**Kick-off: sewer inspection camera crawler**

Our dealers sell to small survey contractors. They want one tethered four-wheel crawler that drives a camera through medium and large sewers, and that the dealer can keep running. We plan 1,200 a year. Direct cost should stay below €4,000 without cable drum and control unit.

- **Pipes:** 400 to 1,200 mm inside diameter. From 400 to 600 mm the camera must stand within 10 mm of the pipe's axis.
- **View:** zoom colour video of any point on the wall, looking up to 120° away from straight ahead. At least 1,500 lm. An optional laser gauge adds 0.2 kg at the camera.
- **Driving:** 25 m/min while dragging the tether with 80 N over wet concrete.
- **Tether:** given. It is 300 m long and supplies 120 V DC. The crawler may draw 270 W. It plugs into a six-way M20 x 1.5 socket; the plug needs 100 mm behind the socket. A hook beside the plug takes the pull.
- **Recovery:** if power fails, the crew pulls the crawler out backwards by the tether, with up to 500 N. The wheels must not lock.
- **Handling:** at most 20 kg and 850 mm long, for one person and the van's rack. It goes down the manhole on a rope; the lifting point must hold 700 N, four times its weight. People will also pick it up by the camera, and that must not break it.
- **Environment:** sewage and grit, IP68 to 10 m of water.
- **Service:** a dealer changes a wheel, or any cable that runs outside, with hand tools and without opening the housing that holds the drives.

Processes and suppliers are open.

**Design reasoning**

**What the brief means in numbers**

- A drag of 80 N on 100 mm wheel radius is 8 N m, or 4 N m a side.
- Ten metres of water is 1 bar.
- Picked up by its camera, the crawler hangs about 175 N on an arm of some 0.2 m. I size the camera's support for 35 N m.

**1. Four 200 mm tyres, 291 mm over all**

Bought 200 x 58 tyres on a 4-inch split rim climb joints and debris. Tyres and folded crawler fit a circle of about 340 mm, so a 400 mm pipe leaves room. The track of 233 mm lets the camera's links swing between hull and tyres.

**2. One motor a side, lying lengthwise**

The hull is 86 mm wide inside. A motor with gearhead is 124 mm long, so it can't lie across. Four motors lying lengthwise don't fit either: one pair with its bevel gears fills the hull from 138 mm ahead of the middle to 103 mm behind it. Two motors also save two gearheads, two clutches and two drivers, which the cost aim wants.

Each 75 W motor drives the front axle through 72:1 and a 14:28 bevel pair:
- Speed: 7000 / 144 = 48.6 rpm, or 30 m/min.
- Torque: 0.102 x 72 x 0.72 x 2 x 0.95 = 10 N m a side, against the 4 needed.

**3. Five idlers to the rear axle**

A chain would need a tensioner inside a sealed hull. Gears need an odd number of idlers, so that both wheels turn the same way. Three would have 70 mm pitch diameter and reach 136 mm above the floor, past the hull's seam at 129. Five of 28 teeth, module 1.5, fit. They run on needle bearings and hardened 440C pins, pressed in from outside with an O-ring each.

**4. Clutches that open without power**

A tooth clutch of 6 N m sits between each gearhead (5.3 N m) and its bevel pinion. When the supply goes, the wheels run free and the tether can pull the crawler out. The price is that nothing holds it on a slope but the tether, and uphill of the drum not even that: it rolls back to the manhole. A drag brake that still yields to the tether has to be worked out.

**5. A parallelogram raises the camera**

A single arm would tip the camera by the 61° that it swings. A telescopic column would slide its seals through grit. Parallel links, 223.5 mm between pivots, keep the camera level and need only rotary seals. From 5° to 66° they carry its axis from 146 to 330 mm above the floor.

- Need: carrier, head, links and gauge, about 4.4 kg by estimate, ask for some 8 N m at the lowest position.
- Supply: the worm drive gives 1 x 28 x 0.4 = 11 N m. Two 100 N gas springs, on a 25 mm lever there, add 5 N m.
- Holding: the worm's lead angle is 4.8°, so it locks itself and needs no brake.
- Overload: each half of the hardened 12 mm shaft takes half of the 35 N m, about 80 MPa at the wheel's pin hole and 4.8 x 17,500 / 9³ = 115 MPa in the links' squares. Hardened 420 bears over 400 in shear.

The rear links are 8 mm laser-cut stainless on squares; the 5 mm front links keep the carrier level. A brace joins the rear pair.

**6. Roll and tilt**

Endless roll plus ±135° of tilt turns the camera to every point of the wall that the crawler itself doesn't hide. A slip ring feeds the head. Two like gearmotors of 0.1 N m drive the axes. Even if camera and gauge, 0.6 kg by estimate, hung wholly at the faceplate, 29 mm from the tilt axis, they would ask for 0.17 N m. Tilt has 0.4 N m and roll 0.57, less seal friction. Each train has a slip clutch, so a knock doesn't strip module 0.5 teeth.

**7. Gas against water**

Hull, carrier and head each hold nitrogen at 0.5 bar. At 10 m the seals see 0.5 bar inward, and on the bench 0.5 bar outward. Axles and lift shaft therefore get lip seals back to back, and the head's axes get seals that hold from either side.

**8. Milled housings, laser-cut bars**

Tub, cover, carrier and fork are milled from 6061 and anodised. Castings would still need their seats and seal faces milled, could leak through pores, and each would need a tool. At 1,200 a year I choose milling; the costs are still to be compared. Guard and tow bail are bent from flat 304.

- The guard reaches 438 mm ahead of the middle; the lowered head ends at 391, behind it.
- Tow bail, 14 x 5 bar: 500 x 53 / 4 over 58 mm³ is 114 MPa, below 304's yield of some 210.
- Lifting bail, 10 x 4 bar: 700 x 79 / 4 over 26.7 mm³ is up to 520 MPa. That is too much for 304, so it is 420, hardened and tempered to a yield of 800.

**9. Supply and cables**

An isolated 300 W converter beside the tether socket makes 24 V, so 120 V stays inside the earthed tub. Full load is 10.3 A, or 247 W. A 4.7 ohm resistor on the tub's floor takes braking current. One 5 mm cable runs outside: from a plug under a small box on the deck, round a U-turn in a clamp, to the carrier. Six lamps sit on the carrier and give their heat to it.

**Making**

- Milled 6061: housings, covers, pinion block, motor plates, brackets, brace.
- Turned: axles, hubs, cartridges, pins, spindle, roll housing, and the rim halves, which are then milled. Seal tracks and needle raceways are hardened and ground.
- Turned and hobbed: axle gears and idlers in 42CrMo4, fine head gears mostly in brass.
- Laser-cut: links and board tray; tow bail also bent. Guard and lifting bail are bent from flat bar.
- Milled acetal: the head's cheeks. Milled stainless 303: lamp bezels and faceplate.
- Bought: motors, clutches, bevel gears, worm wheel, bearings, seals, gas springs, cameras, optics, converter, drivers, modem, tyres.

**Assembly**

1. Fit converter, resistor and tether socket in the tub.
2. Build motors, clutches and pinion block as one unit, set the 0.2 mm clutch gaps, and lower it on to its dowels.
3. Fit axle units and idlers from front to rear, then tray and boards.
4. Build the worm drive into the cover, close the hull, and plug the harness through the hatch. Fit the lid and the lifting bail.
5. Build the head and screw it to the carrier from inside; splice the cable and close the carrier.
6. Fit cable, gas springs, links, brace and carrier, then guard, tow bail and wheels. Fill with gas and test under water.

For service, three M5 screws free a wheel. The outside cable unplugs under the deck box; its other end needs the carrier opened. The hull's cover stays on, but hull and carrier are both filled with gas again, since the deck socket is no rated seal.

**Check against the brief**

- 400 mm pipe: met; about 340 mm needed.
- Camera on the axis, 400 to 600 mm: met. The pipe's axis lies about 150 mm above the tyres' lowest line at 400 and 272 mm at 600; the lift covers 146 to 330. Above about 700 mm it stays below the axis.
- View 120° from ahead: met by the head's travel, 135°. Looking down and back, the crawler hides part of the wall, which has to be filmed before it drives over it.
- Laser gauge: missed. The head's drives can carry its 0.2 kg, but the faceplate has no threads to fix it. It must get blind ones, clear of window and LEDs; their place, the gauge's supply and its room to tilt between the fork's arms have to be worked out.
- Light: about 2,000 lm estimated; to be tested.
- 25 m/min: met by the gearing, 30 at the motors' rated torque.
- 80 N pull: the drives give 200 N before the idlers' losses; grip on wet concrete is to be tested. It takes a friction coefficient of 80 / 175 = 0.46; if the tyres slip, they need a softer tread, or the hull ballast within the 20 kg.
- 270 W: needs a converter efficiency of 92 %; to be tested. With less, the wheel drivers' 4.1 A limit must come down.
- Tether plug: met; 116 mm free behind the socket, 100 needed.
- Recovery at 500 N with free wheels: the tow bail bears it by calculation. That the clutches part under load isn't shown; to be tested, with stiffer leaf springs if they stick.
- Length: met, 732 mm of 850.
- Mass: specified at 18 kg, which is the estimate with these tyres, against the 20 allowed; to be weighed.
- Lifting point, 700 N: met by calculation with the camera lowered.
- Picked up by the camera: missed. The lift's shaft bears it. With the lift folded, the front links carry some 0.6 kN each, 34.5 mm out from the carrier, which is 21 N m on a standoff's 11 mm wide foot. Its two M4 screws hold 2 x 3.95 kN x 5.5 mm = 43 N m before they yield. M3 screws would hold only 25, and a jerk could break them and drop the crawler on someone's feet. But the roll bearings stand only 10 mm apart, so the front one sees 175 x 107.5 / 10 = 1.9 kN, near its static rating, and a jerk could dent it. They must stand further apart; their distance, and the room for the longer neck, have to be worked out. To be tested.
- IP68 to 10 m: to be tested.
- Service: met for wheels. The cable needs hand tools and a nitrogen bottle, so it is met only in part. Sockets that stay gas-tight when unplugged must replace the deck socket and the carrier's splice; their price and the room for them have to be worked out.
- Cost: not costed; a priced parts list must show the €4,000 before release. Two motors instead of four, housings without casting tools and laser-cut links serve it.

Known weak spots: on the rope it hangs about 27° nose-up by estimate, and then spans some 650 mm, so narrow manholes need the tail guided by the tether. The buyer must name the narrowest; the bail's pivots may have to move. The clutches have little reserve: 6 N m against a peak of 5.8. A lower current limit or a stronger clutch must widen it. The roll clutch's slip torque varies from 0.75 to 1.07 N m with its stack. Its maker must say whether the 0.1 N m gearhead stands 1.07 / 6 = 0.18; if not, the clutch needs a softer wave spring, since even its nominal 0.9 N m puts 0.15 on the gearhead. If power fails with the camera raised, the worm keeps it up, and the brace then stops the lifting bail from swinging forward. The rope must then go on the tow bail, where 700 x 53 / 4 over 58 mm³ is 160 MPa, which 304 bears. The centre of mass then lies about 14° off the bail's plane by estimate, so each of its four M5 screws takes 700 x sin 14° x 120 / (2 x 12), some 0.85 kN, of the 3 that it bears in shear. Room for a second hook beside the tether's has to be checked.

The model below doesn't have the gauge's mount, the wider-set roll bearings and the gas-tight sockets yet. I hold back its release until it has them, the open points above are settled and the room on the tow bail is checked.

design.py (build123d, millimetres) builds the pieces and their assembly, and ends with product, the parts list, where each made piece names the folder of its shop programs. Its other words: bodies: what moves as one, the first standing still; joins: how the copies of a body hold; joints: a tree, each at 0 in the pose drawn; stops: copies that meet at the end of a range; loops: pins that close a linkage; couples: gears, screws, belts and cables; rolls: how it runs on the floor; cables: drawn only; order: each copy with the way it comes from, and how far; show: about six seconds of the product at work; along: threaded on before the wire is fixed; yearly: how many are made in a year; spec: the ratings, loads, sizes and flows of such a product; drives: what moves each axis; tools: tool points with their payload. Part 1 of 4:

FILE: design.py
"""Tethered four-wheel sewer inspection crawler. It drives toward -y; +x is its left side."""

import math

from build123d import *


ADD, CUT = Mode.ADD, Mode.SUBTRACT
UP, DOWN, LEFT, RIGHT, FORE, AFT = (0, 0, 1), (0, 0, -1), (1, 0, 0), (-1, 0, 0), (0, -1, 0), (0, 1, 0)
SIDES = (-1, 1)  # right, left
PITCH = {2: 0.4, 2.5: 0.45, 3: 0.5, 4: 0.7, 5: 0.8, 6: 1.0}  # ISO 261 coarse
TIGHT = 0.01  # an M7 seat is this much under its bearing
CLEAR = {2: 2.4, 2.5: 2.9, 3: 3.4, 4: 4.5, 5: 5.5, 6: 6.6}  # ISO 273 medium
COUNTERBORE = {2: 4.5, 2.5: 5.3}  # an ISO 4762 head has more play than its shank

# Hull. Its pieces have their origin on the floor, midway between the axles.
AXLE_Z, WHEELBASE = 100, 240
HULL_X, HULL_FRONT, HULL_REAR, HULL_CORNER = 54, -151, 155, 8
BELLY, SEAM, FLANGE_TOP, DECK, HUMP_TOP, LID_TOP = 70, 129, 136, 170, 184, 194
RIB_X, RIB_PROUD = 16, 3
HORN_X, HORN_FRONT, HORN_LOW, HORN_TOP, HORN_BEVEL, HORN_BLEND, HORN_EDGE = 38.5, -177, 92, 116, 4, 3, 2
BOX_X, BOX_FRONT, BOX_REAR = 44, -144, 148
HUMP_X, HUMP_FRONT, HUMP_REAR, LID_BEVEL = 33, -6, 140, 3.5
ROOM_X, ROOM_FRONT, ROOM_REAR, FLOOR, CEILING = 43, -140, 144, 75, 166
COVER_WALL, REAR_WALL, ROOM_R = 4, 9, 7.5
HATCH_X, HATCH_FRONT, HATCH_REAR = 23, 48, 130
BOSS_R = 28
LUG_X, LUG_W, LUG_L, LUG_TOP = 28.5, 8, 20, 186
BAIL_Y, BAIL_Z, BAIL_T, BAIL_BAR, BAIL_RISE, BAIL_L, BAIL_R = -80, 179, 4, 10, 11, 246, 14
BAIL_X, BAIL_OPEN, BAIL_PIN_D = LUG_X + LUG_W + 1.2, 139, 7
GUARD_Z, GUARD_BAR, GUARD_T, GUARD_TIP, GUARD_SCREWS = 104, 12, 4, -438, (-153.5, -170)
TOW_X, TOW_Z, TOW_TIP, TOW_BAR, TOW_T, TOW_R, TOW_SCREWS = 24, 78, 294, 14, 5, 20, (163, 175)
GLAND_BOX_X, GLAND_BOX_REAR, GLAND_BOX_TOP, GLAND_Z, GLAND_BOX_EDGE = -24, -114, 190, 180, 0.6
CLAMP_X0, CLAMP_X1, CLAMP_FRONT, CLAMP_Z, CLAMP_T, CLAMP_TURN, CLAMP_INSET = -28, 17, -30, 178, 6, 15, 3.5
CABLE_D, CLAMP_BITE = 5, 0.4
DECK_PLUG_D, DECK_PLUG_TOP, REAR_CAMERA_D, REAR_CAMERA_EAR = 9.5, 176, 16, 3

# Wheel drives, all. An axle's pieces lie along z, with z = 0 on the hull's side.
MODULE, AXLE_TEETH, IDLER_TEETH, GEAR_X, GEAR_W = 1.5, 20, 28, 34, 8
IDLER_Y = [k * MODULE * IDLER_TEETH for k in range(-2, 3)]
BEVEL_MODULE, PINION_TEETH, CROWN_TEETH, BEVEL_FACE = 1.25, 14, 28, 6
MOTOR_X, GEARHEAD_D, MOTOR_D, DRIVE_MOTOR_L, MOTOR_PCD, TORQUE_PIN_R = 17, 32, 30, 124, 26, 12.5
BLOCK_X, BLOCK_LOW, BLOCK_TOP, POST_X, PAD_X = 32.5, 82, 120, 22, 21
PINION_BLOCK_Y, PINION_BLOCK_T, MOTOR_PLATE_Y, MOTOR_PLATE_T = -76, 30, -26, 10
TOE_FRONT, TOE_T, TOE_BOLT_Y, HEEL_BOLT_Y, DOWEL_X, DOWEL_IN, DOWEL_FIT = -110, 5.5, -103, -68, 12.5, 6, 4.02  # the toe's screw stands in line with the tooth forces
PINION_FRONT, PINION_SEAT, POST_Y = PINION_BLOCK_Y - PINION_BLOCK_T / 2, 28, (-84, -42)
IDLER_Z, IDLER_NECK_D, IDLER_HEAD_D, IDLER_HEAD_T, IDLER_SEAL_Z, PRESS = 0.85, 16, 18, 6.5, 15.5, 0.04
IDLER_FACE, IDLER_FILLET = ROOM_X - GEAR_X + 0.4, 0.5
CLUTCH_R, CLUTCH_BACK, CLUTCH_COIL, CLUTCH_FACE, CLUTCH_END = 15, 11, (16, 27), 30, 39.5  # from the gearhead's face
CLUTCH_TEETH, CLUTCH_TOOTH, CLUTCH_GAP, CLUTCH_SCREW_Z = 18, 0.3, 0.2, (13.5, 37)
GEAR_HUB, REAR_GEAR_HUB, CROWN_HUB, GEAR_HUB_R = 4, 8, 13, 9.7  # each key bears over 10 mm or more
TRACK_START, TRACK_END = 13, 24.5  # the seals' ground track
CARTRIDGE_D, CARTRIDGE_FLANGE, CARTRIDGE_PCD = 38, 52, 44
PIN_Y = -96  # cross pin of the bevel pinion
TRAY_T, BOARD_T, LOW_POST, HIGH_POST = 3, 1.6, 12, 18
BRICK_Y, BRICK_Z, BRICK_T = 123, 79, 11  # the converter lies on the tub's floor, next to the tether socket
RESISTOR_Y, RESISTOR_L, RESISTOR_T = -117, 15, 5  # the brake resistor gives its heat to the tub's floor, between the crown gears
BUNDLE_X, BUNDLE_Z, TIE_Y = 26, 121.5, (60, 84)  # the leads are tied along each drive motor

# Wheels
TYRE_D, TYRE_W, TRACK, TREAD_BLOCKS = 200, 58, 233, 44
WALL_RIBS = ((67, 27.3), (82, 27.8))  # radius, height over the middle plane
RIM_D, RIM_W, BEAD_D, RIM_INSIDE, RIM_BORE, RIM_HUB_Z, RIM_WEB_Z, RIM_SEAT_Z = 120, 51, 101.6, 98, 19, 14, 8, 7  # bead seat of a 4-inch rim
RIM_SPLIT, RIM_POCKET_Z = -13.5, 5
SPOKES, RIM_BOLT_R, RIM_BOLT_ANGLE, WHEEL_PCD, WHEEL_SCREW_ANGLE = 4, 34, 30, 33, 65
STEM_R, STEM_Z, STEM_ANGLE = 38, -7, RIM_BOLT_ANGLE + 225  # the tube's bent valve
WINDOW = [(48.5, -36), (36, -18), (26, 4), (23.5, 30), (30, 50), (41, 52), (48.5, 46)]  # radius, angle
WHEEL_TURN = [k * 360 / AXLE_TEETH for k in (0, 4, 3, 0)]
HUB_D, HUB_FACE, RIM_BACK = 46, 31.5, 18.5

# Lift: a parallelogram
SHAFT_Y, SHAFT_Z, LINK_DY, LINK_DZ = 20, 155, -111, 194
FRONT_DY, FRONT_DZ = -26, -22
LINK_L = math.hypot(LINK_DY, LINK_DZ)
LINK_W, REAR_LINK_X, REAR_LINK_T, FRONT_LINK_X, FRONT_LINK_T = 18, 61, 8, 65, 5
PIVOT_Y, PIVOT_Z = SHAFT_Y + FRONT_DY, SHAFT_Z + FRONT_DZ
GAS_X, GAS_LOW, GAS_TOP = 53, (-22, 147), (-31, 304)
GAS_L = math.dist(GAS_LOW, GAS_TOP)
GAS_SEAT_D, GAS_LOW_SEAT, GAS_TOP_SEAT, GAS_EYE_ROOM = 9, REAR_LINK_X, REAR_LINK_X + 3, 6.2  # x of the floors that the pins stand on
GAS_SHOULDER = GAS_X + GAS_EYE_ROOM / 2
PLATE_STEP = GAS_SHOULDER + 0.4 - HULL_X  # the pivot plates stand clear of the gas springs' eyes
BRACE_SCREW, BRACE_DOWEL, ACCESSORY_SCREW = (-41, 324), (-38, 316), (-12, 277)
WORM_MODULE, WHEEL_TEETH, WORM_D, WORM_L = 1.5, 28, 18, 22  # lead angle 4.8 degrees
WHEEL_W, WHEEL_R, WHEEL_HUB, WHEEL_PIN_Z = 14, 23.5, 18, 12.5
WORM_Z = SHAFT_Z - (WORM_MODULE * WHEEL_TEETH + WORM_D) / 2
MOUNT_Z, WORM_SPAN, LIFT_PLATE_T = 141, 24, 6
LIFT_RANGE, HEEL_L = [-6, 55], 27  # at the top the rear links' heels meet the pivot plates

# Carrier and head. Their pieces have their origin where the roll axis meets the carrier's face.
CARRIER_Y, CAMERA_Z = -123, 320
CARRIER_X, CARRIER_DEPTH, CARRIER_BACK_T = 33, 47, 5
LAMP_PITCH, LAMP_D, UPPER_Z, LOWER_Z, LOBE_X, LOBE_R, ARCH_TOP = 26.5, 22, 51, -47, 44, 17.5, 77
UPPER_DEPTH, LOWER_DEPTH, BEZEL_T, LAMP_ROOM = 38, 12, 8, 7
BROW_START, BROW_FALL, SCALLOP_R, SCALLOP_FOOT, SCALLOP_LAND = 14, 3, 38, 27.5, 1
GLASS_D, GLASS_T, GLASS_Z, GLAND_L, SQUEEZED, PAD_T = 23, 3, 3.5, 1.5, 0.75, 0.25  # a glass sits in a 1 mm O-ring
GLASS_PLAY, OPTIC_D, OPTIC_TOP = 0.2, 20, 2.8  # the optic stands clear of glass and ring
CAVITY_X, CAVITY_Z, CAVITY_Y = 22, 25, 9
TOP_Y, TOP_Z = SHAFT_Y + LINK_DY - CARRIER_Y, SHAFT_Z + LINK_DZ - CAMERA_Z
HEAD_R, HEAD_FLAT, FORK_X, FORK_GAP = 42, 33, 26, 22.5
HEAD_REAR, FORK_ROOT, TILT_Y, ARM_END, CHEEK_END, FACE_Y = -22, -75, -124, -138, -156, -153
EYE_X, EYE_TOP, EYE_ARCH, EYE_BACK, FACE_T = 22, 35, 39, 33, 5
PORT_R, PORT_ANGLE, LENS_D = 29.5, 21, 34
WINDOW_D, WINDOW_T, TONGUE_L, TONGUE_Z = 36, 2, 9, 31
VALVE_Y = -54
BAY_Z, BAY_REAR, BAY_FRONT = 19.5, -30, -68.8
FINE, ROLL_TEETH, SMALL_TEETH, TILT_IDLER_TEETH, TILT_TEETH, FINE_W = 0.5, 72, 12, 37, 32, 4
SLIP_TEETH, CLUSTER_TEETH, SHIFT, SLIP_WHEEL_X, SLIP_WHEEL_W = 52, 30, 0.3, 28.7, 2.2  # the pinions are shifted out, their mates in
HEAD_MOTOR_D, HEAD_MOTOR_L, TILT_PLATE_T = 26, 21.5, 2
ROLL_MOTOR_X = -FINE * (ROLL_TEETH + SMALL_TEETH) / 2
TILT_IDLER_Y = [TILT_Y + FINE * ((TILT_TEETH + TILT_IDLER_TEETH) / 2 + k * TILT_IDLER_TEETH) for k in (0, 1)]
CLUSTER_Y = TILT_IDLER_Y[1] + FINE * (TILT_IDLER_TEETH + CLUSTER_TEETH) / 2
TILT_MOTOR_Y = CLUSTER_Y + FINE * (SLIP_TEETH + SMALL_TEETH) / 2
TRUNNION_D, TILT_BOSS_X, TILT_SEAL_X, TILT_SEAL_BORE, TRUNNION_SEAL_X = 10, 30, 23.5, 13.2, 20.5
ROLL_GEAR_Z, WAVE_Z, WAVE_D, WAVE_T, WAVE_FITTED, WAVE_FREE = 31, 32.2, 28, 0.9, 1.4, 2.5
ROLL_WASHER_T, ROLL_CLIP_T, ROLL_GROOVE_D, SPINDLE_DOWEL_L, SPINDLE_DOWEL_IN = 1, 1.2, 19, 8, 5.5
ROLL_CLIP_Z = WAVE_Z + WAVE_FITTED + ROLL_WASHER_T
CLUSTER_GROOVE_D, TRUNNION_GROOVE_D = 5.7, 9.6  # for circlips DIN 471 6 x 0.7 and 10 x 1
TILT_GEAR_X, ROLL_BRACKET_Y, EAR_Z, SLIP_END = 31.5, -38.5, 21.5, 42
PEG_R, PEG_D, PEG_L, PEG_SWEEP = 4.8, 3.2, 2, 134  # the tilt stops 2 degrees past each end of its range


# ---------------------------------------------------------------- features


def at(x, y, z, way=UP, turn=0):
    """A place whose z axis points along way."""
    across = (0, 1, 0) if abs(way[0]) > 0.9 else (1, 0, 0)
    return Location(Plane((x, y, z), x_dir=across, z_dir=way)) * Rot(0, 0, turn)


def polar(r, angle):
    return r * math.cos(math.radians(angle)), r * math.sin(math.radians(angle))


def ring_of(count, d, start=0, z=0, way=UP):
    return [at(*polar(d / 2, start + k * 360 / count), z, way) for k in range(count)]


def lifted(places, dz):
    return [p * Pos(0, 0, dz) for p in places]


def upward(face):
    return face if face.normal_at().Z > 0 else -face


def outline(corners):
    """A face through corners (u, v) or (u, v, fillet radius)."""
    runs = []
    for k, corner in enumerate(corners):
        p = Vector(*corner[:2])
        if len(corner) < 3 or not corner[2]:
            runs.append((p,))
            continue
        a, b = ((Vector(*corners[j % len(corners)][:2]) - p).normalized() for j in (k - 1, k + 1))
        half = math.radians(a.get_angle(b)) / 2
        leg = corner[2] / math.tan(half)
        runs.append((p + a * leg, p + (a + b).normalized() * corner[2] * (1 / math.sin(half) - 1), p + b * leg))
    edges = []
    for run, following in zip(runs, runs[1:] + runs[:1]):
        if len(run) == 3:
            edges.append(Edge.make_three_point_arc(*run))
        if (following[0] - run[-1]).length > 1e-5:
            edges.append(Edge.make_line(run[-1], following[0]))
    return upward(Face(Wire(edges)))


def rect(u0, u1, v0, v1, r=0):
    return outline([(u0, v0, r), (u1, v0, r), (u1, v1, r), (u0, v1, r)])


def disc(u, v, r):
    return Face(Wire.make_circle(r, Plane((u, v, 0))))


def slot(u0, v0, u1, v1, r):
    a, b = Vector(u0, v0), Vector(u1, v1)
    t = (b - a).normalized() * r
    n = Vector(-t.Y, t.X)
    return Face(Wire([Edge.make_line(a - n, b - n), Edge.make_three_point_arc(b - n, b + t, b + n), Edge.make_line(b + n, a + n), Edge.make_three_point_arc(a + n, a - t, a - n)]))


def mirrored(half):
    """The corners of one side, and their images across u = 0."""
    return half + [(-c[0], *c[1:]) for c in reversed(half)]


def grown(face, by):
    return Face(face.outer_wire().offset_2d(by))


def band(face, width):
    """A strip of that width along a face's outline: a seal's groove."""
    return Face(grown(face, width / 2).outer_wire(), [grown(face, -width / 2).outer_wire()])


def prism(sketch, axis, start, end, mode=ADD):
    """Extrudes a sketch along x (drawn in y, z), y (drawn in x, z) or z (drawn in x, y)."""
    plane, way = {"x": (Plane.YZ.offset(start), LEFT), "y": (Plane.XZ.offset(-start), AFT), "z": (Plane.XY.offset(start), UP)}[axis]
    faces = [f.moved(plane.location) for s in (sketch if isinstance(sketch, list) else [sketch]) for f in s.faces()]
    extrude(faces, amount=abs(end - start), dir=Vector(way) * math.copysign(1, end - start), mode=mode)


def both_sides(sketch, x0, x1, mode=ADD):
    for s in SIDES:
        prism(sketch, "x", s * x0, s * x1, mode)


def turned(profile, places=(Location(),), mode=ADD):
    """Revolves corners (radius, z) about the z axis of each place."""
    solid = Solid.revolve(outline(profile).moved(Plane.XZ.location), 360, Axis.Z)
    add([solid.moved(p) for p in places], mode=mode)


def holes(places, d, depth, bore=0, bore_depth=0, sink=0):
    """Holes down from places, with a counterbore or a 90 degree countersink."""
    mouth = [(bore / 2, 0), (bore / 2, -bore_depth), (d / 2, -bore_depth)] if bore else [(sink / 2, 0), (d / 2, (d - sink) / 2)] if sink else [(d / 2, 0)]
    turned([(0, 0), *mouth, (d / 2, -depth), (0, -depth)], places, CUT)


def tapped(places, size, depth):
    """Blind tapped holes: the thread to depth, and the tap drill below it."""
    core, floor = (size - PITCH[size]) / 2, -depth - 2 * PITCH[size]
    turned([(0, 0), (size / 2, 0), (size / 2, -depth), (core, -depth), (core, floor), (0, floor)], places, CUT)


def hexagon(across):
    return outline([polar(across / math.sqrt(3), 60 * k) for k in range(6)])


def flatted(d, across):
    """A round with one flat, toward +u."""
    u = across - d / 2
    v = math.sqrt(d * d / 4 - u * u)
    return Face(Wire([Edge.make_line((u, -v), (u, v)), Edge.make_three_point_arc((u, v), (-d / 2, 0), (u, -v))]))


def flank(module, teeth, r, backlash, shift=0):
    """Half the angle that a 20 degree involute tooth takes at radius r."""
    involute = lambda a: math.tan(a) - a
    alpha, pitch = math.radians(20), module * teeth / 2
    base = pitch * math.cos(alpha)
    thick = module * (math.pi / 2 + 2 * shift * math.tan(alpha)) - backlash
    return math.degrees(thick / 2 / pitch + involute(alpha) - involute(math.acos(base / max(r, base))))


def gear(module, teeth, shift=0):
    """A spur gear's outline, with a tooth on +u."""
    pitch = module * teeth / 2
    root, tip = pitch - (1.25 - shift) * module, pitch + (1 + shift) * module
    foot = max(root, pitch * math.cos(math.radians(20)))
    half = lambda r: flank(module, teeth, r, 0.07 * module, shift)
    radii, step, edges = (foot, (foot + tip) / 2, tip), 360 / teeth, []
    for k in range(teeth):
        a = k * step
        edges += [Edge.make_three_point_arc(*(polar(r, a + s * half(r)) for r in radii)) for s in SIDES]
        edges.append(Edge.make_line(polar(tip, a - half(tip)), polar(tip, a + half(tip))))
        edges.append(Edge.make_line(polar(root, a + half(root)), polar(root, a + step - half(root))))
        if foot > root:
            edges += [Edge.make_line(polar(root, a + s * half(root)), polar(foot, a + s * half(root))) for s in SIDES]
    return Face(Wire(edges))


def bevel_teeth(teeth, mate, shift):
    """Root cone and straight teeth of a bevel gear: apex at the origin, axis z, a tooth on +x."""
    m, cone = BEVEL_MODULE, math.atan(teeth / mate)
    length, virtual = m * math.hypot(teeth, mate) / 2, teeth / math.cos(cone)
    back, inner = m * virtual / 2, 1 - BEVEL_FACE / length
    root, tip = back - (1.25 - shift) * m, back + (1 + shift) * m
    point = lambda u, v, k=1: Vector(length * math.sin(cone) + (u - back) * math.cos(cone), v, length * math.cos(cone) - (u - back) * math.sin(cone)) * k
    side = [polar(r, flank(m, virtual, r, 0.16, shift)) for r in (root - 0.4, back - 0.5 * m, back, back + 0.5 * m, tip)]
    section = side + [(u, -v) for u, v in reversed(side)]
    tooth = Solid.make_loft([Wire.make_polygon([point(u, v, k) for u, v in section]) for k in (0.995, inner)], ruled=True)
    heel, toe = point(root, 0), point(root, 0, inner - 0.005)
    turned([(0, toe.Z), (toe.X, toe.Z), (heel.X, heel.Z), (heel.X - 1, heel.Z + math.tan(cone)), (0, heel.Z + math.tan(cone))])
    add([tooth.moved(Rot(0, 0, k * 360 / teeth)) for k in range(teeth)])


# ---------------------------------------------------------------- where things sit

AXLES = [at(s * HULL_X, y * WHEELBASE / 2, AXLE_Z, (s, 0, 0)) for s in SIDES for y in (-1, 1)]  # right front, right rear, left front, left rear
CARTRIDGE_BOLTS = ring_of(4, CARTRIDGE_PCD, 45)
IDLERS = [at(s * GEAR_X, y, AXLE_Z, (s, 0, 0)) for s in SIDES for y in IDLER_Y]
SEAM_BOLTS = [at(s * (HULL_X - 3.7), y, SEAM) for s in SIDES for y in (-120, -80, -40, 0, 45, 85, 125)] + [at(s * 29, y, SEAM) for s in SIDES for y in (HULL_FRONT + 3.4, HULL_REAR - 3.4)]
LID_BOLTS = [at(s * (HUMP_X - 3.5), y, HUMP_TOP) for s in SIDES for y in (HUMP_FRONT + 4, 44, 90, HUMP_REAR - 4)]
BRICK_BOLTS = [at(s * 23.5, BRICK_Y + k * 13, BRICK_Z) for s in SIDES for k in (-1, 1)]  # quarter brick, 47 x 26
BLOCK_BOLTS, TOE_BOLT = [at(0, y, BLOCK_LOW) for y in (HEEL_BOLT_Y, MOTOR_PLATE_Y)], at(0, TOE_BOLT_Y, BLOCK_LOW)
BLOCK_DOWELS = [at(s * DOWEL_X, y, BLOCK_LOW) for y in (PINION_BLOCK_Y, MOTOR_PLATE_Y) for s in SIDES]
POSTS = [at(s * POST_X, y, BLOCK_TOP) for y in POST_Y for s in SIDES]  # two stand on the pinion block, two in the tray
TRAY_BOLTS = [at(s * POST_X, MOTOR_PLATE_Y, BLOCK_TOP) for s in SIDES]
KEEPER, EARTH = at(0, PINION_FRONT, AXLE_Z, FORE), at(0, 78, BLOCK_LOW)
RESISTOR = at(0, RESISTOR_Y, BLOCK_LOW)
DRIVERS = [at(s * 16, -114, BLOCK_TOP + TRAY_T) for s in SIDES]
DRIVER_BOLTS = [at(0, y, 0) for y in (-18.5, 18.5)]
MOTORS = [at(s * MOTOR_X, MOTOR_PLATE_Y + MOTOR_PLATE_T / 2, AXLE_Z, FORE) for s in SIDES]
MOTOR_BOLTS = ring_of(4, MOTOR_PCD, 45)
GUARD_BOLTS = [at(s * (HULL_X - GUARD_T), y, GUARD_Z, (s, 0, 0)) for s in SIDES for y in GUARD_SCREWS]
TOW_BOLTS = [at(s * TOW_X, y, TOW_Z, (s, 0, 0)) for s in SIDES for y in TOW_SCREWS]
PIVOT_BOLT_Z, PIVOT_BOLT_DY = 115, 10
PIVOT_BOLTS = [at(s * HULL_X, PIVOT_Y + k * PIVOT_BOLT_DY, PIVOT_BOLT_Z, (s, 0, 0)) for s in SIDES for k in (-1, 1)]
GLAND_BOX_BOLTS = [at(GLAND_BOX_X + s * 16, y, DECK) for s in SIDES for y in (BOX_FRONT + 4, BOX_FRONT + 19)]
DECK_SOCKET = at(GLAND_BOX_X, BOX_FRONT + 14, CEILING - 6)
HARNESS_SOCKET = at(-13, 84, CEILING - 5, AFT)  # its mouth, under the hatch
HARNESS_BOLTS = [at(-28, HARNESS_SOCKET.position.Y - y, CEILING, DOWN) for y in (1, 13)]
LEAD_X, LEAD_Z, LEAD_CLIP_Y = -37, (149, 135), (-70, 50)  # the deck socket's lead runs along the cover's wall
CLAMP_MID = CLAMP_X0 + 6 + CLAMP_TURN
CLAMP_BOLTS = [at(x, y, CLAMP_Z) for x, y in ((CLAMP_MID, CLAMP_FRONT + 4), (CLAMP_X1 - CLAMP_INSET, CLAMP_FRONT + 4), (CLAMP_X1 - CLAMP_INSET, HUMP_FRONT - 4), (CLAMP_X0 + CLAMP_INSET, HUMP_FRONT - 4))]
MOUNT_BOLTS = [at(s * 29, SHAFT_Y + k * 13, MOUNT_Z, DOWN) for s in SIDES for k in (-1, 1)]
LIFT_PLATE_BOLTS = [at(s * 18, SHAFT_Y + WORM_SPAN, WORM_Z, AFT) for s in SIDES]
LIFT_MOTOR = at(0, SHAFT_Y + WORM_SPAN + LIFT_PLATE_T, WORM_Z, FORE)
LIFT_MOTOR_BOLTS = ring_of(2, 23)
POT_BOLT = at(-16, SHAFT_Y + 10, MOUNT_Z, DOWN)
SOCKET, REAR_CAMERA, HULL_VALVE = at(0, HULL_REAR, AXLE_Z, AFT), at(8, BOX_REAR, 153, AFT), at(-20, BOX_REAR, 153, AFT)
REAR_CAMERA_BOLTS = [Pos(s * 15, 4, 0) for s in SIDES]  # both below its axis, so that it only fits upright
BAIL_PIVOTS = [at(s * (LUG_X + LUG_W), BAIL_Y, BAIL_Z, (s, 0, 0)) for s in SIDES]
BAIL_LEAN = math.degrees(math.acos((BOSS_R - BAIL_RISE) / math.hypot(SHAFT_Y - BAIL_Y, BAIL_Z - SHAFT_Z)) - math.atan2(SHAFT_Y - BAIL_Y, BAIL_Z - SHAFT_Z))

HEAD = Pos(0, CARRIER_Y, CAMERA_Z)
ROLL = at(0, 0, 0, FORE)
BANKS = [at(0, 0, UPPER_Z, FORE), at(0, 0, LOWER_Z, FORE, 180)]
LAMPS = [Pos(k * LAMP_PITCH, 0, 0) for k in (-1, 0, 1)]
LAMP_BOLTS = [Pos(s * LAMP_PITCH / 2, s * 9, 0) for s in SIDES]
LOWER_BOLTS = [at(s * LAMP_PITCH / 2, 0, LOWER_Z - s * 9, AFT) for s in SIDES]
UPPER_BOLTS = [at(s * x, 0, z, FORE) for s in SIDES for x, z in ((23.5, 68.7), (29, 31.5))]
BACK_BOLTS = [at(s * (CARRIER_X - 4.5), CARRIER_DEPTH, z, AFT) for s in SIDES for z in (-29, 0, 29)]
STANDOFFS = [at(s * CARRIER_X, TOP_Y + k * FRONT_DY, TOP_Z + k * FRONT_DZ, (s, 0, 0)) for k in (0, 1) for s in SIDES]  # rear pair, front pair
STANDOFF_BOLTS = [Pos(0, s * 10.3, 0) for s in SIDES]  # their heads pass the rear standoffs' collars
SPINDLE_BOLTS, RING_BOLTS, ROLL_BOLTS = ring_of(4, 26, 45), ring_of(3, 46, 270), ring_of(4, 44, 45)
SPINDLE_DOWEL, HOME_MAGNET = at(0, -13, -5, DOWN), at(0, 10, 38, AFT)
CARRIER_VALVE, CARRIER_GLAND, HEAD_VALVE = at(-CARRIER_X, 24.5, UPPER_Z + 2, RIGHT), at(CLAMP_MID + CLAMP_TURN, CARRIER_DEPTH + CARRIER_BACK_T, 15, AFT), at(0, VALVE_Y, HEAD_FLAT + 3)
BOTH_ARMS = [Rot(0, 180, 0), Location()]  # right, left
SIDE_BOLTS = [at(FORK_X, y, s * 29, LEFT) for s in SIDES for y in (-28, -81, -133)]
CHEEK_BOLTS = [at(FORK_X, ARM_END - TONGUE_L / 2, s * 28, LEFT) for s in SIDES]
FACE_BOLTS = [at(s * 18.9, FACE_Y + FACE_T, k * 30, FORE) for s in SIDES for k in SIDES]
FACE = at(0, FACE_Y + FACE_T, 0, FORE)
PORTS = [Pos(*polar(PORT_R, 90 * s + k * PORT_ANGLE), 0) for s in SIDES for k in (-1, 0, 1)]
ZOOM_BOLTS = [at(k * 5.5, s * 22.5, 0, DOWN) for s in SIDES for k in SIDES]
ROLL_MOTOR, TILT_MOTOR = at(ROLL_MOTOR_X, ROLL_BRACKET_Y - 2.5, 0, AFT), at(FORK_X, TILT_MOTOR_Y, 0, LEFT)
SMALL_MOTOR_BOLTS = ring_of(2, 22, 90)
TILT_PINS = [at(TILT_GEAR_X, y, 0, LEFT) for y in (*TILT_IDLER_Y, CLUSTER_Y)]
TILT_MAGNET = at(0, 6.3, 0, DOWN)  # in the second idler, behind the slip clutch
ROLL_SWITCH, TILT_SWITCH = at(0, -39.2, BAY_Z, DOWN), at(FORK_X, TILT_IDLER_Y[1], TILT_MAGNET.position.Y, LEFT)
ROLL_BRACKET_BOLTS = [at(-FORK_X, ROLL_BRACKET_Y, s * EAR_Z, RIGHT) for s in SIDES]
TILT_PLATE_BOLTS = [at(FORK_X, TILT_MOTOR_Y, s * EAR_Z, LEFT) for s in SIDES]
HEAD_BOARD = at(-FORK_X - 1.5, -95, 0, RIGHT)
HEAD_BOARD_BOLTS = [Pos(s * 13, s * 15, 0) for s in SIDES]
TRUNNIONS = [at(0, TILT_Y, 0, (s, 0, 0)) for s in SIDES]

# The middle lines of the seals, all
HULL_SEAL = rect(-ROOM_X - 2.3, ROOM_X + 2.3, ROOM_FRONT - 2.3, ROOM_REAR + 2.3, ROOM_R + 2.3)
LID_SEAL = rect(-HATCH_X - 2.3, HATCH_X + 2.3, HATCH_FRONT - 2.3, HATCH_REAR + 2.3, ROOM_R + 2.3)
GLAND_BOX_SEAL = disc(GLAND_BOX_X, BOX_FRONT + 14, 10.5)
BACK_SEAL = rect(-CAVITY_X - 2.2, CAVITY_X + 2.2, -CAVITY_Z - 2.2, CAVITY_Z + 2.2, 8.7)
LAMP_POCKET = slot(-LAMP_PITCH, 0, LAMP_PITCH, 0, 12.6)
LAMP_SEAL = slot(-LAMP_PITCH, 0, LAMP_PITCH, 0, 14.4)
SIDE_POCKET = outline([(-28, -24.2, 4.5), (-28, 24.2, 4.5), (-116, 24.2, 4.5), (TILT_Y - 10.2, 6, 4.5), (TILT_Y - 10.2, -6, 4.5), (-116, -24.2, 4.5)])
SIDE_SEAL = grown(SIDE_POCKET, 1.55)
EYE_MOUTH = slot(0, -17, 0, 17, EYE_X - 4)
FACE_SEAL = slot(0, -17, 0, 17, EYE_X - 2.1)


# ---------------------------------------------------------------- hull


def hull_plan():
    c = HULL_CORNER
    return outline(mirrored([(RIB_X, HULL_FRONT - RIB_PROUD, 1.5), (RIB_X + RIB_PROUD, HULL_FRONT), (HULL_X - c, HULL_FRONT), (HULL_X, HULL_FRONT + c), (HULL_X, HULL_REAR - c / 2), (HULL_X - c / 2, HULL_REAR)]))


def make_tub():
    with BuildPart() as tub:
        prism(hull_plan(), "z", BELLY, SEAM)
        horn = [(HORN_X, HORN_LOW), (HULL_X, HORN_LOW), (HULL_X, HORN_TOP, 3), (HORN_X, HORN_TOP)]
        prism([outline([(s * c[0], *c[1:]) for c in horn]) for s in SIDES], "y", HORN_FRONT, HULL_FRONT + HULL_CORNER)
        prism([outline([(s * HORN_X, HORN_FRONT), (s * (HORN_X + HORN_BEVEL), HORN_FRONT), (s * HORN_X, HORN_FRONT + HORN_BEVEL)]) for s in SIDES], "z", HORN_LOW, HORN_TOP, CUT)
        prism(outline([(HORN_FRONT, HORN_TOP - HORN_EDGE), (HORN_FRONT, HORN_TOP), (HORN_FRONT + HORN_EDGE, HORN_TOP)]), "x", -HULL_X, HULL_X, CUT)
        blend = [(HORN_X - 5, HULL_FRONT), (HORN_X, HULL_FRONT, HORN_BLEND), (HORN_X, HULL_FRONT - 5), (HORN_X + 1, HULL_FRONT + 1)]
        prism([outline([(s * c[0], *c[1:]) for c in blend]) for s in SIDES], "z", HORN_LOW, HORN_TOP)
        prism([rect(s * (TOW_X - 9), s * TOW_X, BELLY, 2 * TOW_Z - BELLY) for s in SIDES], "y", HULL_REAR, TOW_SCREWS[1] + 6)
        both_sides(slot(GUARD_SCREWS[0], GUARD_Z, HORN_FRONT - 10, GUARD_Z, GUARD_BAR / 2 + 0.2), HULL_X - GUARD_T, HULL_X, CUT)
        for rear, floor in ((ROOM_REAR, BRICK_Z), (BRICK_Y - 19, FLOOR)):
            prism(rect(-ROOM_X, ROOM_X, ROOM_FRONT, rear, ROOM_R), "z", floor, SEAM, CUT)
        prism(outline(mirrored([(PAD_X + 11, ROOM_FRONT - 1), (PAD_X + 11, ROOM_FRONT), (PAD_X, ROOM_FRONT, 10), (PAD_X, MOTOR_PLATE_Y + 10, 2)])), "z", FLOOR, BLOCK_LOW)
        prism(disc(0, EARTH.position.Y, 7), "z", FLOOR, BLOCK_LOW)
        tapped([EARTH], 4, 6.5)
        prism(band(HULL_SEAL, 2.6), "z", SEAM - 1.5, SEAM, CUT)
        holes(AXLES, CARTRIDGE_D, HULL_X - GEAR_X + 1, sink=CARTRIDGE_D + 1)
        holes(lifted(IDLERS, HULL_X - GEAR_X), IDLER_NECK_D - PRESS, HULL_X - ROOM_X)
        holes(lifted(IDLERS, HULL_X - GEAR_X), IDLER_HEAD_D - PRESS, IDLER_HEAD_T, sink=IDLER_HEAD_D + 1.5)
        tapped([a * p for a in AXLES for p in CARTRIDGE_BOLTS], 3, 7.5)
        tapped([*SEAM_BOLTS, RESISTOR], 3, 6)
        tapped([*BLOCK_BOLTS, TOE_BOLT], 5, 8.3)
        holes(BLOCK_DOWELS, 4, DOWEL_IN + 1)
        tapped(BRICK_BOLTS, 3, 5.8)
        tapped(GUARD_BOLTS + PIVOT_BOLTS, 4, 7.5)
        holes(TOW_BOLTS, 5, 9)
        holes([SOCKET], 20, HULL_REAR - ROOM_REAR)
    return tub.part


def notches(places, out_x):
    """Open seats for screw heads along an edge."""
    seats = []
    for p in places:
        x, y, _ = p.position
        dx, dy = (math.copysign(8, x), 0) if abs(x) > out_x else (0, math.copysign(8, y))
        seats.append(slot(x, y, x + dx, y + dy, 3.2))
    return seats


def clamp_way():
    """The cable's U-turn in the clamp, open toward the front."""
    way = lambda r: slot(CLAMP_MID, CLAMP_FRONT - 30, CLAMP_MID, CLAMP_FRONT + 3, r)
    return Face(way(CLAMP_TURN + CABLE_D / 2).outer_wire(), [way(CLAMP_TURN - CABLE_D / 2).outer_wire()])


def make_cover():
    inside = BOX_X - COVER_WALL
    with BuildPart() as cover:
        prism(hull_plan(), "z", SEAM, FLANGE_TOP)
        prism([outline([(s * (HULL_X - 4), FLANGE_TOP), (s * HULL_X, FLANGE_TOP), (s * HULL_X, FLANGE_TOP - 4)]) for s in SIDES], "y", HULL_FRONT, HULL_REAR, CUT)
        facet = outline([(0, SEAM + 1), (0, FLANGE_TOP), (-6, FLANGE_TOP)])
        for s in SIDES:
            corner = Plane((s * (HULL_X - HULL_CORNER / 2), HULL_FRONT + HULL_CORNER / 2, 0), x_dir=(s, -1, 0), z_dir=(-1, -s, 0))
            extrude(facet.moved(corner.location), amount=16, both=True, mode=CUT)
        prism(notches(SEAM_BOLTS, BOX_X), "z", SEAM + 3, FLANGE_TOP, CUT)
        prism(rect(-BOX_X, BOX_X, BOX_FRONT, BOX_REAR, 2), "z", FLANGE_TOP, DECK)
        prism(outline([(BOX_FRONT, DECK - 6), (BOX_FRONT, DECK), (BOX_FRONT + 6, DECK)]), "x", 2, BOX_X, CUT)
        prism(disc(SHAFT_Y, SHAFT_Z, BOSS_R) & rect(-50, 80, DECK - 1, LID_TOP), "x", -BOX_X, BOX_X)
        prism(rect(-HUMP_X, HUMP_X, HUMP_FRONT, HUMP_REAR, 2), "z", DECK, HUMP_TOP)
        prism(rect(CLAMP_X0, CLAMP_X1, CLAMP_FRONT, HUMP_FRONT), "z", DECK, CLAMP_Z)
        prism(clamp_way(), "z", CLAMP_Z - CABLE_D / 2, CLAMP_Z, CUT)
        both_sides(outline([(BAIL_Y - LUG_L / 2, DECK), (BAIL_Y + LUG_L / 2, DECK), (BAIL_Y + LUG_L / 2, LUG_TOP, 4), (BAIL_Y - LUG_L / 2, LUG_TOP, 4)]), LUG_X, LUG_X + LUG_W)
        prism(rect(-inside, inside, ROOM_FRONT, BOX_REAR - REAR_WALL, ROOM_R), "z", SEAM, MOUNT_Z, CUT)
        waist = [(inside, SHAFT_Y - 20, ROOM_R), (22, SHAFT_Y - 20, 2), (22, SHAFT_Y + 20, 2), (inside, SHAFT_Y + 20, ROOM_R)]
        for front, top in ((ROOM_FRONT, CEILING - 6), (GLAND_BOX_REAR + 4, CEILING)):
            prism(outline(mirrored([(inside, front, ROOM_R), *waist, (inside, BOX_REAR - REAR_WALL, ROOM_R)])), "z", MOUNT_Z, top, CUT)
        prism(rect(-WHEEL_HUB - 3, WHEEL_HUB + 3, SHAFT_Y - 22, SHAFT_Y + 22, ROOM_R), "z", CEILING, SHAFT_Z + WHEEL_R + 1, CUT)  # room for the worm wheel, its hub and its pin
        prism(rect(-HATCH_X, HATCH_X, HATCH_FRONT, HATCH_REAR, ROOM_R), "z", CEILING, HUMP_TOP, CUT)
        prism(band(LID_SEAL, 2.6), "z", HUMP_TOP - 1.5, HUMP_TOP, CUT)
        holes(lifted(SEAM_BOLTS, 3), CLEAR[3], 3)
        holes([at(s * BOX_X, SHAFT_Y, SHAFT_Z, (s, 0, 0)) for s in SIDES], 14, BOX_X - 22)
        holes([at(s * BOX_X, SHAFT_Y, SHAFT_Z, (s, 0, 0)) for s in SIDES], 20, 8.5, sink=21)  # two lip seals, back to back
        holes([DECK_SOCKET * Rot(180, 0, 0)], 10, DECK - DECK_SOCKET.position.Z)
        tapped(HARNESS_BOLTS, 3, 6)
        tapped(GLAND_BOX_BOLTS, 3, 6.5)
        holes(BAIL_PIVOTS, 5, LUG_W)
        holes([REAR_CAMERA], REAR_CAMERA_D, REAR_WALL, sink=REAR_CAMERA_D + 1.6)
        tapped([REAR_CAMERA * p for p in REAR_CAMERA_BOLTS], 3, 6)
        holes([HULL_VALVE], 8, REAR_WALL)
        tapped(LID_BOLTS, 3, 6)
        tapped(CLAMP_BOLTS, 2.5, 6)
        tapped(MOUNT_BOLTS, 4, 8)
    return cover.part


def make_hump_lid():
    with BuildPart() as lid:
        prism(rect(-HUMP_X, HUMP_X, HUMP_FRONT, HUMP_REAR, 2), "z", HUMP_TOP, LID_TOP)
        chamfer(lid.edges().group_by(Axis.Z)[-1], 1.5)
        prism([outline([(s * (HUMP_X - LID_BEVEL), LID_TOP), (s * HUMP_X, LID_TOP), (s * HUMP_X, LID_TOP - LID_BEVEL)]) for s in SIDES], "y", HUMP_FRONT, HUMP_REAR, CUT)
        prism(notches(LID_BOLTS, 0), "z", HUMP_TOP + 5, LID_TOP, CUT)
        holes(lifted(LID_BOLTS, 5), CLEAR[3], 5)
    return lid.part


def make_gland_box():
    """The lift cable's plug passes in by the M12 hole and out below. Once it is plugged, the box slides down the cable over it; the gland's nut is tightened last."""
    x = GLAND_BOX_X
    with BuildPart() as box:
        prism(outline(mirrored([(20, BOX_FRONT, 2), (20, BOX_FRONT + 23, 2), (12, BOX_FRONT + 23, 3.2), (12, GLAND_BOX_REAR, 1.5)])).moved(Pos(x, 0)), "z", DECK, DECK + 6)
        prism(rect(x - 12, x + 12, BOX_FRONT, GLAND_BOX_REAR, 1.5), "z", DECK, GLAND_BOX_TOP)
        chamfer(box.edges().group_by(Axis.Z)[-1], GLAND_BOX_EDGE)
        holes([at(x, BOX_FRONT + 14, DECK, DOWN)], 17, 17)
        holes([at(x, GLAND_BOX_REAR, GLAND_Z, AFT)], 12, 16)
        prism(band(GLAND_BOX_SEAL, 1.6), "z", DECK, DECK + 0.75, CUT)
        holes(lifted(GLAND_BOX_BOLTS, 6), CLEAR[3], 6, 6, 3.5)
    return box.part


def make_cable_clamp():
    with BuildPart() as clamp:
        prism(rect(CLAMP_X0, CLAMP_X1, CLAMP_FRONT, HUMP_FRONT - 0.3), "z", CLAMP_Z, CLAMP_Z + CLAMP_T)
        prism(clamp_way(), "z", CLAMP_Z, CLAMP_Z + CABLE_D / 2 - CLAMP_BITE, CUT)
        holes(lifted(CLAMP_BOLTS, CLAMP_T), CLEAR[2.5], CLAMP_T, COUNTERBORE[2.5], 2.7)
    return clamp.part


def u_bar(half, thick, start, tip, z, bar, r):
    """A flat bar bent to a U of outer half width half and inner radius r; its round ends are centred at y = start."""
    way = math.copysign(1, tip - start)
    plan = lambda x, y, r: [(x, start - way * bar), (x, y, r), (-x, y, r), (-x, start - way * bar)]
    prism(outline(plan(half, tip, r + thick) + plan(half - thick, tip - way * thick, r)[::-1]), "z", z - bar / 2, z + bar / 2)
    prism(slot(start, z, tip + way * 10, z, bar / 2 + 0.001), "x", -half - 1, half + 1, Mode.INTERSECT)


def make_guard():
    with BuildPart() as guard:
        u_bar(HULL_X, GUARD_T, GUARD_SCREWS[0], GUARD_TIP, GUARD_Z, GUARD_BAR, HULL_X - GUARD_T)
        holes(lifted(GUARD_BOLTS, GUARD_T), CLEAR[4], GUARD_T, sink=9)
    return guard.part


def make_tow_bail():
    with BuildPart() as bail:
        u_bar(TOW_X + TOW_T, TOW_T, TOW_SCREWS[0], TOW_TIP, TOW_Z, TOW_BAR, TOW_R)
        holes(lifted(TOW_BOLTS, TOW_T), CLEAR[5], TOW_T)
    return bail.part


CRANK, CRANK_R = 60, 12  # flat bar, bent on edge, with eyes as wide as the bar
CRANK_Y = (BAIL_RISE + BAIL_BAR / 2) / math.tan(math.radians(CRANK))


def make_bail():
    """The lowering bail; its origin is on the pivots' axis. Hardened and tempered to a yield of 800 MPa: four times the crawler's weight on a hook puts 430 in its cross bar."""
    out, r = BAIL_X + BAIL_T, BAIL_BAR / 2
    mitre = r * math.tan(math.radians(CRANK / 2))
    eye = [(*polar(r * math.sqrt(2), CRANK + a), r) for a in (135, 225)]
    with BuildPart() as bail:
        plan = lambda x, y, r: [(x, -20), (x, y, r), (-x, y, r), (-x, -20)]
        prism(outline(plan(out, BAIL_L, BAIL_R + BAIL_T) + plan(BAIL_X, BAIL_L - BAIL_T, BAIL_R)[::-1]), "z", -10, 30)
        prism(outline([*eye, (CRANK_Y + mitre, BAIL_RISE, CRANK_R - r), (BAIL_L + 5, BAIL_RISE), (BAIL_L + 5, BAIL_RISE + BAIL_BAR), (CRANK_Y - mitre, BAIL_RISE + BAIL_BAR, CRANK_R + r)]), "x", -out - 1, out + 1, Mode.INTERSECT)
        holes([at(out, 0, 0, LEFT)], BAIL_PIN_D + 0.2, 2 * out)
    return bail.part


BAIL_GRIP = BAIL_T + 1.5


def make_bail_pin():
    """Hollow: an M5 screw clamps its flange to the lug, and the bail swings on it."""
    r = BAIL_PIN_D / 2
    with BuildPart() as pin:
        turned([(2.55, 0), (6, 0), (6, 1), (r, 1), (r, BAIL_GRIP - 0.2), (r - 0.2, BAIL_GRIP), (2.55, BAIL_GRIP)])
    return pin.part


# ---------------------------------------------------------------- wheel drives


def make_cartridge():
    """Two 6002 bearings and two lip seals, back to back with grease between: the outer faces the water, the inner holds the gas fill."""
    r, flange, seat = CARTRIDGE_D / 2 - 0.02, CARTRIDGE_FLANGE / 2, (32 - TIGHT) / 2
    end = TRACK_END - 1
    with BuildPart() as cartridge:
        turned([(16.3, -11), (r - 0.5, -11), (r, -10.5), (r, -6.5), (r - 1.1, -6.5), (r - 1.1, -4.5), (r, -4.5), (r, 0), (flange, 0), (flange, 6), (flange - 1, 7), (18.5, 7), (18.5, end - 0.5), (18, end), (16.5, end), (seat, end - 0.5), (seat, 2), (14, 2), (14, -2), (seat, -2), (seat, -10.7)])
        holes(lifted(CARTRIDGE_BOLTS, 7), CLEAR[3], 7, 6, 3.5)
    return cartridge.part


def axle(seat):
    """Hardened and ground; a cone leads the lips onto the track. seat: where its gears end, at a circlip DIN 471 12 x 1."""
    groove = [(5.99, seat - 1.15), (5.75, seat - 1.15), (5.75, seat - 0.05), (5.99, seat - 0.05)]
    with BuildPart() as shaft:
        turned([(0, seat - 2.6), (5.5, seat - 2.6), (5.99, seat - 2.1), *groove, (5.99, -10.9), (7.2, -10.9), (7.5, -10.6), (7.5, 11), (8.8, 11), (10, TRACK_START), (10, TRACK_END - 0.8), (9.6, TRACK_END), (7.49, TRACK_END), (7.49, 41), (7, 41.5), (0, 41.5)])
        prism(slot(0, seat + 2.7, 0, -13.3, 2), "x", 3.5, 7, CUT)  # DIN 6885 key 4 x 4
        prism(slot(0, 28, 0, 37, 2.5), "x", 4.5, 8, CUT)  # DIN 6885 key 5 x 5
        tapped([at(0, 0, 41.5)], 6, 11)
    return shaft.part


GEAR_Z = GEAR_X - HULL_X
CROWN_FRONT, REAR_SEAT = GEAR_Z - GEAR_HUB - CROWN_HUB, GEAR_Z - REAR_GEAR_HUB


def make_front_axle():
    return axle(CROWN_FRONT)


def make_rear_axle():
    return axle(REAR_SEAT)


def keyed_gear(hub):
    with BuildPart() as wheel:
        prism(gear(MODULE, AXLE_TEETH), "z", 0, GEAR_W)
        prism(disc(0, 0, GEAR_HUB_R), "z", -hub, 0)
        prism(disc(0, 0, 9.5), "z", GEAR_W, GEAR_W + 1)
        prism([disc(0, 0, 6), rect(0, 7.8, -2, 2)], "z", -hub, GEAR_W + 1, CUT)
    return wheel.part


def make_axle_gear():
    return keyed_gear(GEAR_HUB)


def make_rear_gear():
    return keyed_gear(REAR_GEAR_HUB)


IDLER_BORE = 12 - 0.015  # 12 N6, for a needle bearing HK0808


def make_idler():
    with BuildPart() as idler:
        prism(gear(MODULE, IDLER_TEETH), "z", IDLER_Z, GEAR_W)
        prism(disc(0, 0, 9), "z", GEAR_W, GEAR_W + IDLER_Z)
        prism(disc(0, 0, IDLER_BORE / 2), "z", 0, GEAR_W + 1, CUT)
    return idler.part


def make_idler_pin():
    """Pressed in from outside until its head seats. Neck and head both grip, 9 mm over their ends: the tooth forces' 1470 N put 75 MPa on a fit of 110.
    The O-ring between them enters its chamfered bore ahead of the head's land. An E-clip DIN 6799 6 keeps the idler. The journal is the needles' raceway: 58 HRC, ground."""
    end, face, low, high = HULL_X - GEAR_X, IDLER_FACE, IDLER_SEAL_Z - 1, IDLER_SEAL_Z + 1
    neck, head, step, groove = IDLER_NECK_D / 2, IDLER_HEAD_D / 2, end - IDLER_HEAD_T, IDLER_HEAD_D / 2 - 1.15
    with BuildPart() as pin:
        turned([(0, -0.75), (3.7, -0.75), (4, -0.45), (4, 0), (3, 0), (3, 0.75), (4, 0.75), (4, face, IDLER_FILLET), (neck - 0.25, face), (neck, face + 0.5), (neck, step),
                (head - 0.3, step), (head - 0.1, step + 0.2), (head - 0.1, low), (groove, low), (groove, high), (head - 0.2, high), (head, high + 0.4), (head, end), (0, end)])
    return pin.part

def drive_block(y, thick, bolt_y, tops):
    """Two dowels in the tub locate it."""
    prism(rect(-BLOCK_X, BLOCK_X, BLOCK_LOW, BLOCK_TOP), "y", y - thick / 2, y + thick / 2)
    holes([at(0, bolt_y, BLOCK_TOP)], CLEAR[5], BLOCK_TOP - BLOCK_LOW)
    holes([at(s * DOWEL_X, y, BLOCK_LOW, DOWN) for s in SIDES], DOWEL_FIT, 4.7, sink=DOWEL_FIT + 0.8)
    tapped(tops, 3, 6)


def make_motor_plate():
    with BuildPart() as plate:
        drive_block(MOTOR_PLATE_Y, MOTOR_PLATE_T, MOTOR_PLATE_Y, TRAY_BOLTS)
        holes([m * Rot(180, 0, 0) for m in MOTORS], 12, MOTOR_PLATE_T, 20, 3.2)
        holes([m * Pos(0, 0, MOTOR_PLATE_T) * p for m in MOTORS for p in MOTOR_BOLTS], CLEAR[3], MOTOR_PLATE_T, 6, 3.5)
        holes([m * Pos(0, s * TORQUE_PIN_R, MOTOR_PLATE_T) for m in MOTORS for s in SIDES], 3, 4.5)  # for the clutches' torque pins
    return plate.part


def make_pinion_block():
    with BuildPart() as block:
        drive_block(PINION_BLOCK_Y, PINION_BLOCK_T, HEEL_BOLT_Y, POSTS[:2])
        prism(outline(mirrored([(PAD_X, TOE_FRONT, 2), (PAD_X, PINION_FRONT, 7.5), (BLOCK_X, PINION_FRONT), (BLOCK_X, PINION_FRONT + 1)])), "z", BLOCK_LOW, BLOCK_LOW + TOE_T)
        holes(lifted([TOE_BOLT], TOE_T), CLEAR[5], TOE_T)
        holes([at(s * MOTOR_X, PINION_FRONT, AXLE_Z, FORE) for s in SIDES], 19, PINION_BLOCK_T, 24 - TIGHT, PINION_SEAT)  # two 609 bearings
        tapped([KEEPER], 4, 8.5)
    return block.part


def make_pinion_shaft():
    """z = 0 at the front of the pinion block, z forward. It ends inside the clutch's armature, which stops at the end of the flat."""
    motor = PINION_FRONT - MOTORS[0].position.Y
    rear, end = -PINION_SEAT, motor + CLUTCH_FACE + 0.5
    with BuildPart() as shaft:
        turned([(0, end), (3.5, end), (3.99, end + 0.5), (3.99, rear), (4.5, rear + 0.5), (4.5, rear + 7), (6, rear + 7), (6, -7), (4.5, -7), (4.5, -0.7), (3.99, -0.2), (3.99, 9.5), (3.5, 10), (0, 10)])
        prism(rect(2.98, 5, -5, 5), "z", end, motor + CLUTCH_END, CUT)
        holes([at(0, 5, PINION_FRONT - PIN_Y, AFT)], 3, 10)
    return shaft.part


TRAY_THREADS = [d * p for d in DRIVERS for p in DRIVER_BOLTS] + lifted(POSTS[2:], TRAY_T)
CLUTCH_LEAD_Y = MOTOR_PLATE_Y - 17


def tray_plan():
    return rect(-31, 31, -137, MOTOR_PLATE_Y + MOTOR_PLATE_T / 2 + 4, 4)


def make_tray():
    with BuildPart() as tray:
        prism(tray_plan(), "z", BLOCK_TOP, BLOCK_TOP + TRAY_T)
        holes(lifted(POSTS[:2] + TRAY_BOLTS, TRAY_T), CLEAR[3], TRAY_T)
        holes(lifted(BLOCK_BOLTS, BLOCK_TOP + TRAY_T - BLOCK_LOW), 10, TRAY_T)
        holes(TRAY_THREADS, 3, TRAY_T)
        prism(slot(-11, CLUTCH_LEAD_Y, 11, CLUTCH_LEAD_Y, 5), "z", BLOCK_TOP, BLOCK_TOP + TRAY_T, CUT)  # the clutch leads come up here
    return tray.part


CONTROL_W, CONTROL_L = 72, 72
CONTROL = Pos(0, -54, BLOCK_TOP + TRAY_T + LOW_POST)
REAR_PLUGS = {"right clutch": -30, "potentiometer": -19, "lift motor": -8, "lift cable": 4, "supply": 17.5, "left clutch": 30}  # x along the board's edges
FRONT_PLUGS = {"right command": -31, "right power": -12.3, "modem": 0, "left power": 12.3, "left command": 31}
BRAKE_PLUG = (31, 5)  # upright, beside the modem
CONTROL_HOLES = [(p.position.X, p.position.Y - CONTROL.position.Y) for p in POSTS]


def board(plan, fixings, d):
    with BuildPart() as pcb:
        prism(plan, "z", 0, BOARD_T)
        holes([Pos(x, y, BOARD_T) for x, y in fixings], d, BOARD_T)
    return pcb.part


def make_control_board():
    return board(rect(-CONTROL_W / 2, CONTROL_W / 2, -CONTROL_L / 2, CONTROL_L / 2), CONTROL_HOLES, 3.2)


# ---------------------------------------------------------------- wheels

WHEEL_Z = TRACK / 2 - HULL_X
WHEEL_BOLTS = ring_of(3, WHEEL_PCD, WHEEL_SCREW_ANGLE)
RIM_BOLTS = ring_of(SPOKES, 2 * RIM_BOLT_R, RIM_BOLT_ANGLE)


def make_hub():
    """Its bell shields the seals."""
    r = HUB_D / 2
    with BuildPart() as hub:
        turned([(19.2, 8), (r - 0.5, 8), (r, 8.5), (r, HUB_FACE - 0.5), (r - 0.5, HUB_FACE), (11.98, HUB_FACE), (11.98, 41.5), (11.5, 42), (7.5, 42), (7.5, TRACK_END), (19.2, TRACK_END)])
        prism(rect(0, 9.8, -2.5, 2.5), "z", 22, 43, CUT)
        holes(lifted(WHEEL_BOLTS, HUB_FACE), 5, HUB_FACE - TRACK_END)
    return hub.part


def make_extender():
    r, face, spigot = HUB_D / 2, WHEEL_Z - RIM_BACK, RIM_BORE / 2 - 0.03
    with BuildPart() as extender:
        turned([(12.3, HUB_FACE), (r - 0.5, HUB_FACE), (r, HUB_FACE + 0.5), (r, face), (spigot, face), (spigot, WHEEL_Z + 3.5), (spigot - 0.5, WHEEL_Z + 4), (5.5, WHEEL_Z + 4), (5.5, 53), (3.3, 53), (3.3, 42.2), (12, 42.2), (12, HUB_FACE + 0.3)])
        holes(lifted(WHEEL_BOLTS, face), CLEAR[5], face - HUB_FACE)
    return extender.part


def rim_edge(way):
    """Split face, lead-in, bead seat and flange of one half."""
    w = RIM_W / 2
    return [(RIM_BORE / 2, RIM_SPLIT), (BEAD_D / 2 - 0.7, RIM_SPLIT), (BEAD_D / 2, RIM_SPLIT + way * 2.5), (BEAD_D / 2, way * (w - 4)), (RIM_D / 2, way * (w - 4)), (RIM_D / 2, way * (w - 1)), (RIM_D / 2 - 1, way * w), (RIM_INSIDE / 2 + 1, way * w)]


def window(angle):
    points = [Vector(*polar(r, a + angle)) for r, a in WINDOW]
    rim = Edge.make_three_point_arc(points[-1], polar(WINDOW[0][0], angle), points[0])
    face = Face(Wire([Edge.make_three_point_arc(*points[:3]), Edge.make_three_point_arc(*points[2:5]), Edge.make_three_point_arc(*points[4:]), rim]))
    return face.fillet_2d(2.2, [v for v in face.vertices() if math.hypot(v.X, v.Y) > WINDOW[0][0] - 1])


OUTER_RIM = [*rim_edge(1), (RIM_INSIDE / 2, RIM_W / 2 - 1.5), (RIM_BORE / 2, RIM_HUB_Z)]


def make_outer_rim():
    w = RIM_W / 2
    with BuildPart() as rim:
        turned(OUTER_RIM)
        prism([window(k * 360 / SPOKES) for k in range(SPOKES)], "z", RIM_WEB_Z, w, CUT)
        pocket = outline([(*polar(24, 20), 3.2), (*polar(47, 10), 3.2), (*polar(54, 45), 40), (*polar(47, 80), 3.2), (*polar(24, 70), 3.2)])
        prism([pocket.moved(Rot(0, 0, RIM_BOLT_ANGLE + k * 360 / SPOKES)) for k in range(SPOKES)], "z", RIM_SPLIT, RIM_POCKET_Z, CUT)
        prism(rect(STEM_R, BEAD_D / 2 + 1, -4, 4).moved(Rot(0, 0, STEM_ANGLE)), "z", RIM_SPLIT, STEM_Z + 4, CUT)
        prism(rect(0, RIM_BORE / 2 + 2.3, -2.5, 2.5), "z", RIM_SPLIT, w, CUT)
        holes(lifted(WHEEL_BOLTS, w), CLEAR[5], w - RIM_SPLIT, 9, w - RIM_SEAT_Z)
        holes(lifted(RIM_BOLTS, RIM_WEB_Z), CLEAR[6], RIM_WEB_Z - RIM_SPLIT)
    return rim.part


def make_inner_rim():
    with BuildPart() as rim:
        turned([*rim_edge(-1), (RIM_INSIDE / 2 - 4, -RIM_BACK), (RIM_BORE / 2, -RIM_BACK)])
        holes(WHEEL_BOLTS, CLEAR[5], RIM_BACK)
        holes(RIM_BOLTS, CLEAR[6], RIM_BACK)
        holes(ring_of(1, 2 * STEM_R, STEM_ANGLE), 9, RIM_BACK)
    return rim.part


def tyre_inside():
    w = RIM_W / 2 - 9
    return [(BEAD_D / 2, -w), (RIM_D / 2 + 2, -w), (74, -w - 8.5, 14), (91, -w + 1, 12), (91, w - 1, 12), (74, w + 8.5, 14), (RIM_D / 2 + 2, w), (BEAD_D / 2, w)]
